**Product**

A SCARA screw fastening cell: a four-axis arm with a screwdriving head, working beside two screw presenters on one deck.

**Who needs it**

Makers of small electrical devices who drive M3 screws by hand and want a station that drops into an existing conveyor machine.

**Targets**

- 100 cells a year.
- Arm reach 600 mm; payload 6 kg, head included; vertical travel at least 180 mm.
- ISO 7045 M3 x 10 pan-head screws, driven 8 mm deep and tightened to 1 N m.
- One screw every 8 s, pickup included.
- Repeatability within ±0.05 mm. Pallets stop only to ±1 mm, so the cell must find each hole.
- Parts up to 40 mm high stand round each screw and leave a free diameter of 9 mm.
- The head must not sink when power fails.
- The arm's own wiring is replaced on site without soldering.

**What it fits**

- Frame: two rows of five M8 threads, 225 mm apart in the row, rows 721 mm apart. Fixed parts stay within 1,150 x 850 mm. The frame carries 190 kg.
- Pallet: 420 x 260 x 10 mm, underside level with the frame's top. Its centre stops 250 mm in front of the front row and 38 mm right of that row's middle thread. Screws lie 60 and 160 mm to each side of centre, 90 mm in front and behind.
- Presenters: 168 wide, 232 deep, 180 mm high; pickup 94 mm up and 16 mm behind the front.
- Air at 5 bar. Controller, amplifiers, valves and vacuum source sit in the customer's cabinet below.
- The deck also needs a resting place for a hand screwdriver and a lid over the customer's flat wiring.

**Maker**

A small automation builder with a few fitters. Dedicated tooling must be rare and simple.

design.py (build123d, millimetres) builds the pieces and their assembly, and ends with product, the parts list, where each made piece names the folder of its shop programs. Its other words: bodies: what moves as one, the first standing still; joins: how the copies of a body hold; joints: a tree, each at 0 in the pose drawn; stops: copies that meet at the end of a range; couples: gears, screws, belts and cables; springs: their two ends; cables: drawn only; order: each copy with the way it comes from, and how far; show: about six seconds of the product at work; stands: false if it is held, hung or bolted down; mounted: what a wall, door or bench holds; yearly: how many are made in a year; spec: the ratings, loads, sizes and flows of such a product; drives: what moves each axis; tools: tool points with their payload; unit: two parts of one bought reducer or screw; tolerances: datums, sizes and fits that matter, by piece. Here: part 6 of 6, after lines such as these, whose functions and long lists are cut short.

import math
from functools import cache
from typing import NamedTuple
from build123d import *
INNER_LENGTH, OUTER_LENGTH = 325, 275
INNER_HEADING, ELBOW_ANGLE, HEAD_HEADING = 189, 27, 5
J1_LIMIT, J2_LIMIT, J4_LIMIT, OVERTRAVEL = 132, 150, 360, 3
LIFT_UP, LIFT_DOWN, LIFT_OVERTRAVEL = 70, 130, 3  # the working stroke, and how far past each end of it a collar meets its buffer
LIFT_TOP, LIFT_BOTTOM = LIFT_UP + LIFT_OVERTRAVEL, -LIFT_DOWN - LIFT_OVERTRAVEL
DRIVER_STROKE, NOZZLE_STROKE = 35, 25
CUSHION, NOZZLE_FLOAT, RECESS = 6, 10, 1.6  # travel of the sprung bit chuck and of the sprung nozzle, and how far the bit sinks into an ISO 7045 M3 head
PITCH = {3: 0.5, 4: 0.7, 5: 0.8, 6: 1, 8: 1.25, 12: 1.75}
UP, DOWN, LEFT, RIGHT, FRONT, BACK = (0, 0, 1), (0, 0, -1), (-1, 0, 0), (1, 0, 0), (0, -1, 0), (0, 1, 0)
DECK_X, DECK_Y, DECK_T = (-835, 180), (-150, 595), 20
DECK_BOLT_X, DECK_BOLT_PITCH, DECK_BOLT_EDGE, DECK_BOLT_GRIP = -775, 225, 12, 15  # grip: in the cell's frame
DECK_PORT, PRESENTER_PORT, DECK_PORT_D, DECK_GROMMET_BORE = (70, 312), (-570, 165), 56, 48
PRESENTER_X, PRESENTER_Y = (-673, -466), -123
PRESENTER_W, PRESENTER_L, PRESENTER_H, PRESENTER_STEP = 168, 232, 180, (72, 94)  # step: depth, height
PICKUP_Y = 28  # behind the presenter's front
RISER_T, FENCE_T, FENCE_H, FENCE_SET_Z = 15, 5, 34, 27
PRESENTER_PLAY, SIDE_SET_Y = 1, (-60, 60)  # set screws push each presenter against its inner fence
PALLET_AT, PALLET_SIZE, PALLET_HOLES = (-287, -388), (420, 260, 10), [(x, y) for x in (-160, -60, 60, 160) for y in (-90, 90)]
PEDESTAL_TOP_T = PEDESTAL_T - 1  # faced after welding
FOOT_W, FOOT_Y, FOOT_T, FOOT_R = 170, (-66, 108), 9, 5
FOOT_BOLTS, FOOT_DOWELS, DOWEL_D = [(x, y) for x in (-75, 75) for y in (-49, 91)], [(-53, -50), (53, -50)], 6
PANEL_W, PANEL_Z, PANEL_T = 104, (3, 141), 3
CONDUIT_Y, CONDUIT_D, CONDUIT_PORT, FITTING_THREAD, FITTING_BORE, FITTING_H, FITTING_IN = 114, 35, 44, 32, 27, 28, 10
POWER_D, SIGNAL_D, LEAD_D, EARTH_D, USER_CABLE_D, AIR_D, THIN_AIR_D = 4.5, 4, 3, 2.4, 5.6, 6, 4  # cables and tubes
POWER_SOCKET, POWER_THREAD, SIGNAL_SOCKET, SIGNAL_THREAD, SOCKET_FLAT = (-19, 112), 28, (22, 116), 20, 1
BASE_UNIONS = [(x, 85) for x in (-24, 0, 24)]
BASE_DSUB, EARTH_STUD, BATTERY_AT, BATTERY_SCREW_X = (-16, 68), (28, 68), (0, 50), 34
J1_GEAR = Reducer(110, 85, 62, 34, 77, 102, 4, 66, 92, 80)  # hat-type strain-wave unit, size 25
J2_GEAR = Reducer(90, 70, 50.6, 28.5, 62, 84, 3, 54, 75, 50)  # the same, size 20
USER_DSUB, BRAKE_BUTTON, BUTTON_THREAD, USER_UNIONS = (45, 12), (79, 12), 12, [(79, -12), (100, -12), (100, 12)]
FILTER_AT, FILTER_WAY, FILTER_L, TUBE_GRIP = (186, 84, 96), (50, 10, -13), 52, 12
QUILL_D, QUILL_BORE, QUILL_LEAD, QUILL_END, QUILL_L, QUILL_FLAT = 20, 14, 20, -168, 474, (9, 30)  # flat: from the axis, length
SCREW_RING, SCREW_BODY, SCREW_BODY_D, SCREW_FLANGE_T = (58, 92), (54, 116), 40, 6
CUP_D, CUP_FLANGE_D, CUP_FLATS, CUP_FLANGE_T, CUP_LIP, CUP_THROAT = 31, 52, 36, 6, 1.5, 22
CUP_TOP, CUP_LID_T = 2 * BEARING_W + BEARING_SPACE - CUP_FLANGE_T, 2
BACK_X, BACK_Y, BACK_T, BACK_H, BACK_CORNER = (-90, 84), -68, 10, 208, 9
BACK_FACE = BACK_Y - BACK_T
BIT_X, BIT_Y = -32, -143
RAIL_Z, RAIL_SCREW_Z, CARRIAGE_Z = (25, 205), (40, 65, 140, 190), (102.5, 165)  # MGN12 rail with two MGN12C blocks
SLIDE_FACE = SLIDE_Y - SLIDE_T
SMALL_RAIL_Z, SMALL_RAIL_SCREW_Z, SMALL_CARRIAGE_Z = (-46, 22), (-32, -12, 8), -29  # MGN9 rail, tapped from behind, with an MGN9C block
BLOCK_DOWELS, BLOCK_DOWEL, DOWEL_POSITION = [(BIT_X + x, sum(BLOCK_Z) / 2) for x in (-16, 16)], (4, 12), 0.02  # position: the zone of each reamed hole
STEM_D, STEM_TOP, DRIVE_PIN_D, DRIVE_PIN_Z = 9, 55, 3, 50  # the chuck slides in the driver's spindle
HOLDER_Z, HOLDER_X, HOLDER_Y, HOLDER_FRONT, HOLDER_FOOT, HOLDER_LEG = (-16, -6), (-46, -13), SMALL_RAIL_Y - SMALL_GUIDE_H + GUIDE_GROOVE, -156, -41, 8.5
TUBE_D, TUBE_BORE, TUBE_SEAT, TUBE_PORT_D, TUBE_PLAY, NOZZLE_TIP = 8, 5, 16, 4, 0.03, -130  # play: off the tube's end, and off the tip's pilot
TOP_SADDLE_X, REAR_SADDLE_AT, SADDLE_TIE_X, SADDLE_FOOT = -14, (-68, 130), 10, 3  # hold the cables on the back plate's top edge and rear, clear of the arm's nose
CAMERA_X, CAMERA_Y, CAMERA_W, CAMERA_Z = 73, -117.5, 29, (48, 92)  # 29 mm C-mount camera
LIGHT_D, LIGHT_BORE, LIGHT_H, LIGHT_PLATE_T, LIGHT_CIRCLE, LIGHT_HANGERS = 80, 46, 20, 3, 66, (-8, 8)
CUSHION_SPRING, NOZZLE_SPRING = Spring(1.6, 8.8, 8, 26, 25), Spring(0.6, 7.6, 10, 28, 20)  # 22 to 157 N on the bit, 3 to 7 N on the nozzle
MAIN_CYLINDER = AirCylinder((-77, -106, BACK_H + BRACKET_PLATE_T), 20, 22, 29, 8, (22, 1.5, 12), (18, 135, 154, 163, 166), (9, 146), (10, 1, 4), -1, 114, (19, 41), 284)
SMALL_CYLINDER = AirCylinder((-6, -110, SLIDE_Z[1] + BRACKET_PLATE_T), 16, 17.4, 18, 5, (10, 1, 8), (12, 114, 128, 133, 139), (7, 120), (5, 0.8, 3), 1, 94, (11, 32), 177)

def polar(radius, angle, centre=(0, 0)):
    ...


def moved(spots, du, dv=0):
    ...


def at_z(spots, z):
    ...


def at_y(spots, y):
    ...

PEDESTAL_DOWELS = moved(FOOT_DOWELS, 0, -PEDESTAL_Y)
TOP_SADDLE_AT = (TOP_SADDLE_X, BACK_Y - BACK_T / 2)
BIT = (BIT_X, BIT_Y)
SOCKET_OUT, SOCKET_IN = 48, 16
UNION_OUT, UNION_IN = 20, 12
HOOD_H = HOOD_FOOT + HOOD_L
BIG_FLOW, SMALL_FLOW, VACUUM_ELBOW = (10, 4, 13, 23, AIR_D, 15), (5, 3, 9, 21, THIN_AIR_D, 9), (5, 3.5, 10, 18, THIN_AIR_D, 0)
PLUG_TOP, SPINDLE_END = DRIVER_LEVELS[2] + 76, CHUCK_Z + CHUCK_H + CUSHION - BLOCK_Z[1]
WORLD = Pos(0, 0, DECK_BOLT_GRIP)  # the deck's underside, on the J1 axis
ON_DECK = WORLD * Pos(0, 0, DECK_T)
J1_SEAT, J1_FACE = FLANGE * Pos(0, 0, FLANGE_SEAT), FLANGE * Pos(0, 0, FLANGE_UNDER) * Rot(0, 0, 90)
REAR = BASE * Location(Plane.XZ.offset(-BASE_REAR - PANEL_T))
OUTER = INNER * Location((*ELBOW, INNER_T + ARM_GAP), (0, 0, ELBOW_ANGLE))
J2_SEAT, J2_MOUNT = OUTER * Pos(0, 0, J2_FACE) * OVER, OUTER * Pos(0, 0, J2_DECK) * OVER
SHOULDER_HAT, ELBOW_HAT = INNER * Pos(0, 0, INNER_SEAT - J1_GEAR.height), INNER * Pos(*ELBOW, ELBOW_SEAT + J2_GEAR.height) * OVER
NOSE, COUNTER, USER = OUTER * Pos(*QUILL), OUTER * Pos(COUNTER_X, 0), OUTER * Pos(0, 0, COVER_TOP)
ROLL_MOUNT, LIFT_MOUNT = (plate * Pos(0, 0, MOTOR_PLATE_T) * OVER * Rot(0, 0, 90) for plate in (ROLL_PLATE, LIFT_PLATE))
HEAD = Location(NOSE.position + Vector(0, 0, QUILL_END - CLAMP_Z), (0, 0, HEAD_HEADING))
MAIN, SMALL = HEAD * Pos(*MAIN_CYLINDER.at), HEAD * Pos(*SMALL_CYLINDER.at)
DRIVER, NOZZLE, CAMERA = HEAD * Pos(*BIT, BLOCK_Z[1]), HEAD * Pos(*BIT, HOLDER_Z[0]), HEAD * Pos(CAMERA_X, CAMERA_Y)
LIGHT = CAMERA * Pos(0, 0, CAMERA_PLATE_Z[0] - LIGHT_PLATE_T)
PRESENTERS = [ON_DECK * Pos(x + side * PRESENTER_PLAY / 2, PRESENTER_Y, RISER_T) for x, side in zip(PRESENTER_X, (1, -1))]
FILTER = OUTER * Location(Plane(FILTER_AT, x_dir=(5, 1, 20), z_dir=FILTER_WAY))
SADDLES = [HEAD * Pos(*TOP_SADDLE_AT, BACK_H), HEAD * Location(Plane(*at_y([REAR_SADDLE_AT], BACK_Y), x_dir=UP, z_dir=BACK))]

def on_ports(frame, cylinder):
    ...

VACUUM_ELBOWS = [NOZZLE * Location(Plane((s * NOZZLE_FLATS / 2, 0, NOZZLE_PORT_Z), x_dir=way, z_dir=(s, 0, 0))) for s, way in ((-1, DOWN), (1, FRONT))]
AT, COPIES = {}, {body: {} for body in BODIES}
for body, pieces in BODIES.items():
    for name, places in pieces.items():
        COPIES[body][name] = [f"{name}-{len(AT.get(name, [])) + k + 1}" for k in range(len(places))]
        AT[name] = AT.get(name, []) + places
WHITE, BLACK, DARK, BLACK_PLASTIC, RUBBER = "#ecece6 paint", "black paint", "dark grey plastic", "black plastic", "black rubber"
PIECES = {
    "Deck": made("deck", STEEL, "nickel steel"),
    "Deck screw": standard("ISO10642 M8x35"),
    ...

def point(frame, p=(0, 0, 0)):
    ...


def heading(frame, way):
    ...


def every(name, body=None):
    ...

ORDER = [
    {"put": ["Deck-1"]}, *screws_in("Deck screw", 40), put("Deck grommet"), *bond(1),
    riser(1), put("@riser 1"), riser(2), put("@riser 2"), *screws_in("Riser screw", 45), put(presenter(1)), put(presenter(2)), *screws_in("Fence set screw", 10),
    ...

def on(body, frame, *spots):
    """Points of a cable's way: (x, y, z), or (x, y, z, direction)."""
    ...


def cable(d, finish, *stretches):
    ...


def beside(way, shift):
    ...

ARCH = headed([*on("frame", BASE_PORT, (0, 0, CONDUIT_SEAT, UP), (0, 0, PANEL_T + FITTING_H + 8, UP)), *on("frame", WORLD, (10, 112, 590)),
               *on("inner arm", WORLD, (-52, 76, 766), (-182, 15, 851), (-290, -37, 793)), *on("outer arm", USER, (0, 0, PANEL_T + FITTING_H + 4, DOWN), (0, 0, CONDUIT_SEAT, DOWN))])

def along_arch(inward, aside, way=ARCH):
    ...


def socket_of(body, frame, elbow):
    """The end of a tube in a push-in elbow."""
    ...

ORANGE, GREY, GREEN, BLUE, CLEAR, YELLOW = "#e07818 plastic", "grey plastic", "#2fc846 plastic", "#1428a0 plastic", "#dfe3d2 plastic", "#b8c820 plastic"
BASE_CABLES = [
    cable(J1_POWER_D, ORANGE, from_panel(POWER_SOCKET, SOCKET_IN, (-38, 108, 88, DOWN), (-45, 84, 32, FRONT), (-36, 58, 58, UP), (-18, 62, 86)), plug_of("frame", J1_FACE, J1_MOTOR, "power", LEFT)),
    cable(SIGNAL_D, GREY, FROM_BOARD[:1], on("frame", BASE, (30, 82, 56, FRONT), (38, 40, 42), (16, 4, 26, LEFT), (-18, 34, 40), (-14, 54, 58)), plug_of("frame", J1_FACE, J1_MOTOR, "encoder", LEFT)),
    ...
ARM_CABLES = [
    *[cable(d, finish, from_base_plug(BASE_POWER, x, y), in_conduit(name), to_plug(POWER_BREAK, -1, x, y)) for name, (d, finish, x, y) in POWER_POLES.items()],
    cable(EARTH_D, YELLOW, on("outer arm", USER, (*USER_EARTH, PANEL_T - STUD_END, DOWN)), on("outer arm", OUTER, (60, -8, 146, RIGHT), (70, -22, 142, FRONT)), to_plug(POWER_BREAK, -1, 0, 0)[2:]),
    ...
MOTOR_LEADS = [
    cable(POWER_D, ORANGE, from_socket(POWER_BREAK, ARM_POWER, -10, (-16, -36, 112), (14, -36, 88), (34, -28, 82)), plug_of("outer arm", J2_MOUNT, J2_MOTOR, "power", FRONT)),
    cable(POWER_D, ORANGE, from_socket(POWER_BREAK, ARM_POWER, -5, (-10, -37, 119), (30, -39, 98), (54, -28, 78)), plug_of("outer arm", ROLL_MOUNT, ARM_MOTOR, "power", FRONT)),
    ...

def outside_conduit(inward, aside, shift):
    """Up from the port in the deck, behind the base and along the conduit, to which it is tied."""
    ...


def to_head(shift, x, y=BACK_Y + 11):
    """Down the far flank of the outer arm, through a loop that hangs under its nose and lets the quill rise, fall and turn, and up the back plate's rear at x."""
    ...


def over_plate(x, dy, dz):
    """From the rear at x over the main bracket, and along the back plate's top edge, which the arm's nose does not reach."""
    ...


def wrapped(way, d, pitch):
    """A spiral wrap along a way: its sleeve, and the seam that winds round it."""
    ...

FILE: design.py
def tube_bundle(shift):
    """From above the user panel down the near flank of the outer arm, and up past the nose."""
    return beside(on("outer arm", OUTER, (124, 48, 222), (132, 66, 160), (156, 72, 96), (235, 84, 62), (268, 84, 100)), shift)


def from_union(k):
    x, y = USER_UNIONS[k]
    return on("outer arm", USER, (x, y, PANEL_T + UNION_OUT - 8, UP), (x, y, PANEL_T + UNION_OUT + 12, UP), (x + 10, y + 22, 62, (2, 5, 0)))


MAIN_PORTS, SMALL_PORTS = on_ports(MAIN, MAIN_CYLINDER), on_ports(SMALL, SMALL_CYLINDER)
OVER_PANEL = along_arch(6, 22, ARCH[5:6]) + on("outer arm", OUTER, (36, -22, 242), (88, 8, 250))
SPARE_LOOP = along_arch(10, 22, ARCH[5:6]) + on("outer arm", OUTER, (22, -16, 262), (40, 4, 246), (16, 26, 238), (10, 34, 218), (38, 38, 207), (72, 38, 210), (102, 38, 232))
GREEN_X, CAMERA_LEAD_X = (REAR_SADDLE_AT[0] + x for x in (-5, 4))
TO_CAMERA = on("quill", HEAD, (16, TOP_SADDLE_AT[1], BACK_H + 10, RIGHT), (62, TOP_SADDLE_AT[1] - 2, BACK_H + 11, (8, -1, 0)), (102, -94, 186, (0, -1, -3)), (86, -108, 146, (-4, -2, -9)))
SWITCH_JOINT = (TOP_SADDLE_X + SADDLE_TIE_X, TOP_SADDLE_AT[1] - 6, BACK_H + 15)
HEAD_CABLES = [
    cable(8, GREEN, outside_conduit(22, -3, (0, 0, 0)), to_head((0, 0, 0), GREEN_X), on("quill", HEAD, (GREEN_X, BACK_Y + 10, BACK_H - 6, UP), (-63, -79, 228, (4, -8, 2)), (-53, -104, 231, FRONT)),
          on("driver slide", HEAD, (-78, -132, 248), (-98, -141, 290), (-60, -143, 320)), on("driver slide", DRIVER, (0, 0, PLUG_TOP, DOWN))),
    cable(10, BLACK_PLASTIC, outside_conduit(21, 9, (-8, 8, 0)), to_head((-4, 6, 12), CAMERA_LEAD_X), over_plate(CAMERA_LEAD_X, 0, 0), TO_CAMERA, on("quill", CAMERA, (0, 6, CAMERA_Z[1] + 34, (-2, 0, -5)))),
    cable(SIGNAL_D, BLACK_PLASTIC, outside_conduit(27, 4, (4, 10, 0)), to_head((-2, 10, 18), CAMERA_LEAD_X + 7, BACK_Y + 8), over_plate(CAMERA_LEAD_X + 7, 7, -1), beside(TO_CAMERA[:3], (0, 3, 3)),
          on("quill", HEAD, (85, -118, 156), (42, -150, 81), (35, -159, 40), (56, -163, 8)), on("quill", LIGHT, (0, -LIGHT_D / 2 - 1, -6, (1, 1, -1)))),
    *wrapped(TO_CAMERA, 14, 18),
    cable(SIGNAL_D, BLACK_PLASTIC, on("outer arm", USER, (*USER_DSUB, PANEL_T + HOOD_H, UP)), on("outer arm", OUTER, (43, 2, 248), (46, -14, 266), (46, -32, 250), (56, -44, 214)),
          to_head((2, 12, 8), CAMERA_LEAD_X + 5, BACK_Y + 16)[2:], over_plate(CAMERA_LEAD_X - 2, -6, 4)),
    cable(AIR_D, CLEAR, from_union(1), tube_bundle((0, 4, 0)), on("quill", HEAD, (18, -56, 379), (-38, -70, 425), (-84, -86, 418)), socket_of("quill", MAIN_PORTS[1], BIG_FLOW)),
    cable(AIR_D, CLEAR, from_union(0), tube_bundle((-7, 0, -1)), on("quill", HEAD, (14, -58, 372), (-42, -76, 417), (-98, -92, 396), (-120, -98, 335), (-106, -104, 275)), socket_of("quill", MAIN_PORTS[0], BIG_FLOW)),
    cable(THIN_AIR_D, CLEAR, outside_conduit(27, -4, (8, -6, 0)), OVER_PANEL, tube_bundle((-12, 0, 4))[:3],
          on("outer arm", OUTER, (205, 72, 84)), on("driver slide", HEAD, (71, -56, 333), (82, -56, 397), (40, -65, 445), (-14, -96, 422), (4, -108, 372)), socket_of("driver slide", SMALL_PORTS[1], SMALL_FLOW)),
    cable(THIN_AIR_D, CLEAR, outside_conduit(31, -2, (12, 0, 0)), SPARE_LOOP, tube_bundle((-4, 7, -4)),
          on("driver slide", HEAD, (-4, -62, 352), (-84, -84, 385), (-146, -110, 352), (-130, -126, 288), (-42, -127, 272), (-6, -126, 266)), socket_of("driver slide", SMALL_PORTS[0], SMALL_FLOW)),
    # behind the back plate the vacuum tube hangs in a free loop, which pays out 250 mm as the head goes down
    cable(THIN_AIR_D, CLEAR, on("outer arm", FILTER, (-7, 0, FILTER_L + 26, UP), (-7, 0, FILTER_L + 36, UP)),
          on("quill", HEAD, (44, -58, 256), (72, -60, 170, DOWN), (72, -60, 50, DOWN), (52, -60, 30, LEFT), (32, -60, 50, UP), (32, -60, 140, UP), (0, -60, 172, LEFT), (-34, -60, 130, DOWN), (-34, -60, 0, DOWN)),
          on("nozzle slide", HEAD, (-42, -100, -62)), socket_of("nozzle slide", VACUUM_ELBOWS[0], VACUUM_ELBOW)),
    # the reed switches' leads are spliced to the user plug's cable at the upper saddle
    *[cable(2.5, GREY, on(body, frame, (cylinder.side * (cylinder.barrel / 2 + 3), 0, cylinder.switch - 13, DOWN)), on(body, HEAD, *way), on("quill", HEAD, (*SWITCH_JOINT, end)))
      for body, frame, cylinder, way, end in (("quill", MAIN, MAIN_CYLINDER, [(-88, -90, 268), (-50, -82, 238)], RIGHT), ("driver slide", SMALL, SMALL_CYLINDER, [(10, -100, 262), (16, -86, 238)], LEFT))]]
SUPPLY_CABLES = [
    *[cable(5, BLACK_PLASTIC, on("frame", at, (side * 50, PRESENTER_L, 50, BACK)), on("frame", ON_DECK, *[(PRESENTER_PORT[0] - side * 6, PRESENTER_PORT[1], z, DOWN) for z in (15, -DECK_T)]))
      for at, side in zip(PRESENTERS, (1, -1))],
    *[cable(d, finish, on("frame", REAR, (*spot, -SOCKET_OUT, DOWN)), on("frame", WORLD, *[(DECK_PORT[0] + 2 + spot[0] / 3, DECK_PORT[1] - 12, z, DOWN) for z in (200, 0)]))
      for d, finish, spot in ((15, BLACK_PLASTIC, POWER_SOCKET), (10, BLACK_PLASTIC, SIGNAL_SOCKET))],
    *[cable(d, finish, on("frame", REAR, (*spot, -out, DOWN), (*spot, -SOCKET_OUT, DOWN)), beside(on("frame", WORLD, (50, 245, 225), (124, 204, 75), (146, 86, 31, FRONT), (146, -30, 31, FRONT), (DECK_X[1] - 15, -96, 85), (DECK_X[1] - 15, -104, 150), (DECK_X[1] - 15, -140, 186, FRONT)), shift))
      for d, finish, spot, out, shift in ((10, BLACK_PLASTIC, BASE_DSUB, HOOD_H, (-6, 0, -4)), *((AIR_D, finish, spot, UNION_OUT - 8, shift) for finish, spot, shift in
                                                                                               zip((BLUE, BLACK_PLASTIC, BLACK_PLASTIC), BASE_UNIONS, ((-5, 0, 5), (2, 0, 4), (4, 0, -4)))))]]


def tie(body, p, along, d):
    """A cable tie round a bundle."""
    loop = Plane(p, z_dir=along)
    return cable(1.8, BLACK_PLASTIC, on(body, Location(loop), *[(*polar(d / 2, a), 0, (*polar(1, a + 90), 0)) for a in range(0, 361, 90)]))


TIES = [tie(*along_arch(32, 2, ARCH[2:3])[0], 22), *[tie(*spot, 24) for spot in along_arch(25, 1, ARCH[3:5])],
        tie("outer arm", Vector(point(OUTER, (123, 52, 224))), Vector(heading(OUTER, (1, 3, -4))), 24), tie("outer arm", Vector(point(OUTER, (156, 73, 99))), Vector(heading(OUTER, (4, 1, -4))), 24),
        tie("outer arm", Vector(point(OUTER, (78, -52, 199))), Vector(heading(OUTER, (6, -1, -2))), 30),
        *[tie("frame", Vector(point(WORLD, (144, y, 32))), Vector(FRONT), 22) for y in range(10, 86, 25)],
        *[tie("quill", Vector(point(saddle, (SADDLE_TIE_X, 0, 2.5 + d / 2))), Vector(heading(saddle, RIGHT)), d) for saddle, d in zip(SADDLES, (19, 21))]]

# The controller with its mains fuses, the driver's amplifier, the valves and the vacuum ejector are left out, and their leads end at the deck
# Rails: 200 V three-phase from four servo amplifiers (J1 2.8 A, 8.4 peak; J2 1.6, 4.8; J3 and J4 1.1, 3.3), on the M28 power socket (15 of its 17 poles, 10 A each), in orange cables:
#   4 x 0.75 mm2 to J1, and screened 4 x 0.34 mm2 with thin ETFE cores (1.25 mm) through the base's power plug, the conduit and the arm's power plug to the others. The M20 signal plug does not fit this socket.
#   24 V 0.6 A from the brake output, on the power socket, to the brakes of J3 and J4. The button on the user panel asks the controller to release them, by the base's signal plug and the signal socket.
#   5 V 0.5 A from the controller, on the signal socket, through the encoder board and the arm's signal plug to the encoders (grey cables). Two 3.6 V cells, each behind a diode and 100 ohms, keep their count:
#   one on the board, and one on the motors' side of the arm's signal socket, so that no encoder loses it when the harness is unplugged or the cover is off.
#   48 V 2.5 A from the driver's amplifier, with its encoder, in the green cable; 12 V 0.3 A and the data pairs in the camera's cable; 24 V 0.2 A from the light's output to the ring light.
#   The 15 user lines (24 V 1 A, 0.2 mm2 with ETFE cores of 0.95 mm) run from D-sub to D-sub through the base's signal plug, and take the two reed switches to 24 V inputs.
#   The reed switches report driver up and nozzle up; a vacuum switch at the ejector reports the screw, on a third 24 V input.
#   15 V 0.7 A from its adapter to each presenter, whose lead also takes the ready signal to a 24 V input.
#   Earth goes from the power socket to the stud on the connector panel, from there to a screw of its own in base and chassis and to the user panel's stud, and in each motor's cable. Serrated washers bond
#   the conduit plate, bare faces the pedestal, and the deck has a lead to the cell's earth. The stop button has the amplifiers brake all axes, then opens their contactor, and both brakes fall in.
# Air at 5 bar: two 6 mm lines through the conduit to the main cylinder, two 4 mm lines beside it to the slim one; the third 6 mm line draws the nozzle's vacuum through the filter.
#   In the cabinet each cylinder's control valve springs to "up", and a pilot-operated check valve shuts the air into the line to the lower port. Air for the way down opens it, taken ahead of the 3.2 bar regulator.
CABLES = [cable(CONDUIT_D, "#15161c plastic", ARCH), *BASE_CABLES, *ARM_CABLES, *MOTOR_LEADS, *HEAD_CABLES, *SUPPLY_CABLES, *TIES]

J1_NOW = INNER_HEADING - 270


def hinge(name, on, moves, frame, **more):
    return {"name": name, "type": "hinge", "on": on, "moves": moves, "at": point(frame), "axis": list(UP), **more}


def slide(name, on, moves, frame, travel):
    return {"name": name, "type": "slide", "on": on, "moves": moves, "at": point(frame), "axis": list(UP), "range": travel}


def seated(copy, lower, upper, spot, z, spring):
    """A compression spring that stands upright in the head, from z."""
    return {"copy": copy, "from": [lower, point(HEAD, (*spot, z))], "to": [upper, point(HEAD, (*spot, z + spring.fitted))]}


def reach(x, y, turn):
    bit = (Rot(0, 0, HEAD_HEADING + turn) * Pos(*BIT)).position
    qx, qy = x - bit.X, y - bit.Y
    elbow = math.acos((qx * qx + qy * qy - INNER_LENGTH ** 2 - OUTER_LENGTH ** 2) / (2 * INNER_LENGTH * OUTER_LENGTH))
    shoulder = math.degrees(math.atan2(qy, qx) - math.atan2(OUTER_LENGTH * math.sin(elbow), INNER_LENGTH + OUTER_LENGTH * math.cos(elbow))) % 360 - INNER_HEADING
    elbow = math.degrees(elbow) - ELBOW_ANGLE
    return {"shoulder": round(shoulder, 2), "elbow": round(elbow, 2), "roll": round(turn - shoulder - elbow, 2)}


TIP_Z, TIP_GAP = point(HEAD, (0, 0, NOZZLE_TIP))[2] - DECK_BOLT_GRIP, 0.5  # gap: under the nozzle when a screw's head lies in its seat
PICKUP = (PRESENTER_X[1] - PRESENTER_PLAY / 2, PRESENTER_Y + PICKUP_Y - 12)
PICKUP_LIFT = DECK_T + RISER_T + PRESENTER_STEP[1] + TIP_GAP - TIP_Z
WORK = moved(PALLET_HOLES, *PALLET_AT)[6]
# The main cylinder, regulated to 3.2 bar on its way down, follows the screw and presses with 100 N until the head seats; it then has some stroke left.
SCREW_RUN, CUSHION_PRESSED, FEED_LEFT = 8, 3.5, 3  # how far an M3 x 10 is driven, and how far that thrust presses the cushion
SEATED_FEED, WORK_FLOAT = FEED_LEFT - DRIVER_STROKE, RECESS + CUSHION_PRESSED
WORK_LIFT = PALLET_SIZE[2] + TIP_GAP - SEATED_FEED - NOZZLE_STROKE - WORK_FLOAT - TIP_Z

product = {
    "name": "SCARA screw fastening cell",
    "yearly": 100,
    "pieces": PIECES,
    "bodies": {body: [copy for copies in pieces.values() for copy in copies] for body, pieces in COPIES.items()},
    "joins": [
        ["Pedestal column-1", "Pedestal foot-1", "weld"], ["Pedestal column-1", "Pedestal top-1", "weld"],
        ["Holder tray-1", "Deck-1", "rests"], ["Flat box-1", "Deck-1", "rests"],
        ["Battery-1", "Battery holder-1", "snap"], ["Battery-2", "Arm battery holder-1", "snap"], *[[copy, "Deck-1", "press"] for copy in every("Deck grommet")],
        # the standoffs are clinched, and the knurled inserts and spacers melted in; all are drawn at their holes' size
        *[[copy, "Plug tray-1", "press"] for copy in every("Board standoff")], *[[copy, "Cover-1", "press"] for copy in every("Cover insert") + every("Panel spacer")],
        *[[f"Presenter display-{k}", f"Presenter-{k}", "glue"] for k in (1, 2)], ["Upper buffer-1", "Screw nut-1", "glue"], ["Lower buffer-1", "Spline nut-1", "glue"],
        *[[copy, "Quill-1", "clamp"] for copy in every("Stop collar")], ["Quill clamp-1", "Quill-1", "clamp"], ["Nozzle holder-1", "Vacuum body-1", "clamp"],
        ["Camera cap-1", "Camera-1", "clamp"], *[[f"{size} switch clip-1", f"{size} {part}-1", "clamp"] for size in ("Main", "Small") for part in ("cylinder", "cylinder switch")],
        # in these push-in fittings a toothed collet grips the tube or stem
        ["Vacuum tube-1", "Bulkhead union-6", "press"], ["Vacuum filter-1", "Vacuum tube-1", "press"], ["Y fitting-1", "Vacuum filter-1", "press"],
        ["Blanking plug-1", "Y fitting-1", "press"], ["Blanking plug-2", "Vacuum elbow-2", "press"],
        *[[f"Grommet-{k}", f"Conduit fitting-{k}", "press"] for k in (1, 2)],
        ["Bush retainer-1", "Vacuum body-1", "glue"], ["Suction tube-1", "Vacuum body-1", "glue"],
        *[[copy, "Pedestal top-1", "press"] for copy in every("Foot dowel")], *[[copy, "Slide plate-1", "press"] for copy in every("Block dowel")],
        *[[f"{end} {kind} plug-1", f"{end} {kind} socket-1", "snap"] for end in ("Base", "Arm") for kind in ("power", "signal")]],
    # The ranges are the bare robot's. This head's cylinders stand beside the outer arm, so the controller's soft limits hold the roll to -150 .. 25 from the pose,
    # which its hoses allow too, and keep the head off presenters, pedestal and deck. J1's stop takes a run at full speed, after which its buffer is renewed;
    # J2's small peg bears the drive's peak torque and a run at jog speed. The lift's range is from buffer to buffer, and each takes a run at full speed.
    # Mastering, with the covers on: J1 by a blade in its two slots, J2 by a pin from under the inner arm, J3 and J4 by a gauge on the quill's end and flat.
    "joints": [
        hinge("shoulder", "frame", "inner arm", SHOULDER_HAT * Pos(0, 0, J1_GEAR.height / 2), range=[-J1_LIMIT - J1_NOW, J1_LIMIT - J1_NOW]),
        hinge("elbow", "inner arm", "outer arm", J2_SEAT * Pos(0, 0, J2_GEAR.height / 2), range=[-J2_LIMIT - ELBOW_ANGLE, J2_LIMIT - ELBOW_ANGLE]),
        hinge("roll", "outer arm", "spline nut", NOSE, range=[-J4_LIMIT, J4_LIMIT]),
        slide("lift", "spline nut", "quill", NOSE, [LIFT_BOTTOM, LIFT_TOP]),
        slide("driver feed", "quill", "driver slide", HEAD * Pos(BIT_X, BACK_FACE - 5, sum(CARRIAGE_Z) / 2), [-DRIVER_STROKE, 0]),
        slide("nozzle feed", "driver slide", "nozzle rod", SMALL, [0, NOZZLE_STROKE]),
        slide("nozzle float", "nozzle rod", "nozzle slide", HEAD * Pos(BIT_X, SLIDE_FACE - 4, SMALL_CARRIAGE_Z), [0, NOZZLE_FLOAT]),
        hinge("bit", "driver slide", "spindle", DRIVER), slide("bit cushion", "spindle", "chuck", HEAD * Pos(*BIT, DRIVE_PIN_Z), [0, CUSHION]),
        hinge("shoulder motor", "frame", "shoulder rotor", J1_FACE), hinge("elbow motor", "outer arm", "elbow rotor", J2_MOUNT),
        hinge("lift nut", "outer arm", "screw nut", NOSE * Pos(0, 0, sum(SCREW_RING) / 2)), hinge("lift motor", "outer arm", "lift rotor", LIFT_MOUNT),
        hinge("roll countershaft", "outer arm", "countershaft", COUNTER * Pos(0, 0, (CUP_TOP - CUP_FLANGE_T) / 2)), hinge("roll motor", "outer arm", "roll rotor", ROLL_MOUNT)],
    "stops": [
        {"joint": "lift", "at": LIFT_TOP, "between": ["Stop collar-1", "Lower buffer-1"]}, {"joint": "lift", "at": LIFT_BOTTOM, "between": ["Stop collar-2", "Upper buffer-1"]},
        *[{"joint": "driver feed", "at": at, "between": ["Main piston rod-1", "Main cylinder-1"]} for at in (-DRIVER_STROKE, 0)],
        *[{"joint": "nozzle feed", "at": at, "between": ["Small piston rod-1", "Small cylinder-1"]} for at in (0, NOZZLE_STROKE)],
        {"joint": "nozzle float", "at": 0, "between": ["Nozzle holder-1", "Push rod screw-1"]}, {"joint": "nozzle float", "at": NOZZLE_FLOAT, "between": ["Nozzle holder-1", "Push rod-1"]},
        *[{"joint": "bit cushion", "at": at, "between": ["Driver chuck-1", "Driver spindle-1"]} for at in (0, CUSHION)]],
    "springs": [seated("Nozzle spring-1", "nozzle slide", "nozzle rod", SMALL_CYLINDER.at[:2], HOLDER_Z[1], NOZZLE_SPRING), seated("Cushion spring-1", "chuck", "spindle", BIT, STEM_TOP, CUSHION_SPRING)],
    "couples": [
        {"follows": "shoulder motor", "drive": "shoulder", "ratio": -J1_GEAR.ratio, "between": ["J1 wave generator-1", "J1 flexspline-1"], "unit": True},
        {"follows": "elbow motor", "drive": "elbow", "ratio": J2_GEAR.ratio, "between": ["J2 wave generator-1", "J2 flexspline-1"], "unit": True},
        # the screw nut also turns with the roll, so that the quill keeps its height
        {"follows": "lift nut", "drive": "lift", "ratio": -360 / QUILL_LEAD, "between": ["Screw nut-1", "Quill-1"], "unit": True},
        {"follows": "lift motor", "drive": "lift nut", "between": ["Lift motor pulley-1", "Lift pulley-1"], "belt": "Lift belt-1"},
        {"follows": "roll countershaft", "drive": "roll", "between": ["Counter pinion-1", "Roll pulley-1"], "belt": "Second roll belt-1"},
        {"follows": "roll motor", "drive": "roll countershaft", "between": ["Roll motor pulley-1", "Counter wheel-1"], "belt": "First roll belt-1"}],
    # Rated / peak: motors 1.27 / 3.8, 0.64 / 1.9 and 0.32 / 0.95 N m at up to 5,000 rpm; strain waves pass 70%, belts (1.5:1 for the lift, 12:1 for the roll) and screw 85 to 92%; air at 5 bar.
    # Speeds are each axis's highest. The head's weight lies 0.1 m off the quill, so the controller keeps the quill under 20 m/s2, and 7 m/s2 over a cycle, which J4 holds.
    "drives": [
        {"joint": "shoulder", "by": ["J1 motor-1", "J1 rotor-1"], "rated": 70, "peak": 157, "speed": 375},
        {"joint": "elbow", "by": ["J2 motor-1", "J2 rotor-1"], "rated": 22, "peak": 56, "speed": 600},
        {"joint": "lift", "by": ["J3 motor-1", "J3 rotor-1"], "rated": 128, "peak": 380, "speed": 1100, "brake": True, "with": "roll"},
        {"joint": "roll", "by": ["J4 motor-1", "J4 rotor-1"], "rated": 3.5, "peak": 10, "speed": 2000, "brake": True},
        {"joint": "driver feed", "by": ["Main cylinder-1", "Main piston rod-1"], "rated": 130, "peak": 130, "speed": 300},
        {"joint": "nozzle feed", "by": ["Small cylinder-1", "Small piston rod-1"], "rated": 85, "peak": 85, "speed": 300},
        {"joint": "bit", "by": ["Driver base-1", "Driver spindle-1"], "rated": 1.2, "peak": 3, "speed": 6000}],
    "tools": [{"on": "Quill-1", "at": point(NOSE, (0, 0, QUILL_END)), "payload_kg": 6}],
    "tolerances": {name: {"features": [{"at": list(spot), "d": d, "position": DOWEL_POSITION} for spot in spots]}
                   for name, d, spots in (("Slide plate", BLOCK_DOWEL[0], at_y(BLOCK_DOWELS, SLIDE_FACE + 3)), ("Driver block", BLOCK_DOWEL[0], at_y(BLOCK_DOWELS, SLIDE_FACE - 3)),
                                          ("Base", DOWEL_D, at_z(FOOT_DOWELS, FOOT_T / 2)), ("Pedestal top", DOWEL_D, at_z(PEDESTAL_DOWELS, PEDESTAL_TOP_T / 2)))},
    "cables": CABLES,
    "order": ORDER,
    "show": [
        {"move": {"lift": LIFT_UP - 5}, "seconds": 0.4},
        {"move": reach(*PICKUP, 20), "seconds": 0.9},
        {"move": {"lift": PICKUP_LIFT}, "seconds": 0.4},
        {"move": {"lift": LIFT_UP - 5}, "seconds": 0.4},
        {"move": {"nozzle feed": NOZZLE_STROKE}, "seconds": 0.2},
        {"move": reach(*WORK, 30), "seconds": 1.1},
        {"move": {"lift": WORK_LIFT}, "seconds": 0.5},
        {"move": {"driver feed": SEATED_FEED + SCREW_RUN + WORK_FLOAT}, "seconds": 0.2},
        {"move": {"driver feed": SEATED_FEED + SCREW_RUN, "nozzle float": WORK_FLOAT, "bit cushion": CUSHION_PRESSED, "bit": -90}, "seconds": 0.2},
        {"move": {"driver feed": SEATED_FEED, "bit": -90 - 360 * SCREW_RUN / PITCH[3]}, "seconds": 1, "steady": True},
        {"move": {"driver feed": 0, "nozzle float": 0, "bit cushion": 0, "lift": 0}, "seconds": 0.5},
        {"move": {"nozzle feed": 0}, "seconds": 0.2},
        {"move": {"shoulder": 0, "elbow": 0, "roll": 0}, "seconds": 0.9}],
    "stands": False,
    "mounted": ["Deck-1", *every("Deck screw"), "Pallet-1"],  # on the cell's frame, and on its conveyor
    # The arm's 19 kg, with estimates for the head (under 5), pedestal (12), presenters on risers (10), deck (118) and what lies on and by it (3).
    "spec": {"grams": 166700,
             # a vacuum of 0.8 bar: from the nozzle to its elbow, and from the filter to the user panel
             "flows": [{"of": "air", "bar": 0.8, "in": point(HEAD, (*BIT, NOZZLE_TIP + 2)), "out": point(VACUUM_ELBOWS[0], (VACUUM_ELBOW[3] - 1, 0, 2.5 + VACUUM_ELBOW[2] / 2))},
                       {"of": "air", "bar": 0.8, "in": point(FILTER, (-7, 0, FILTER_L + 31)), "out": point(USER, (*USER_UNIONS[-1], PANEL_T + 1 - UNION_IN))}]},
}
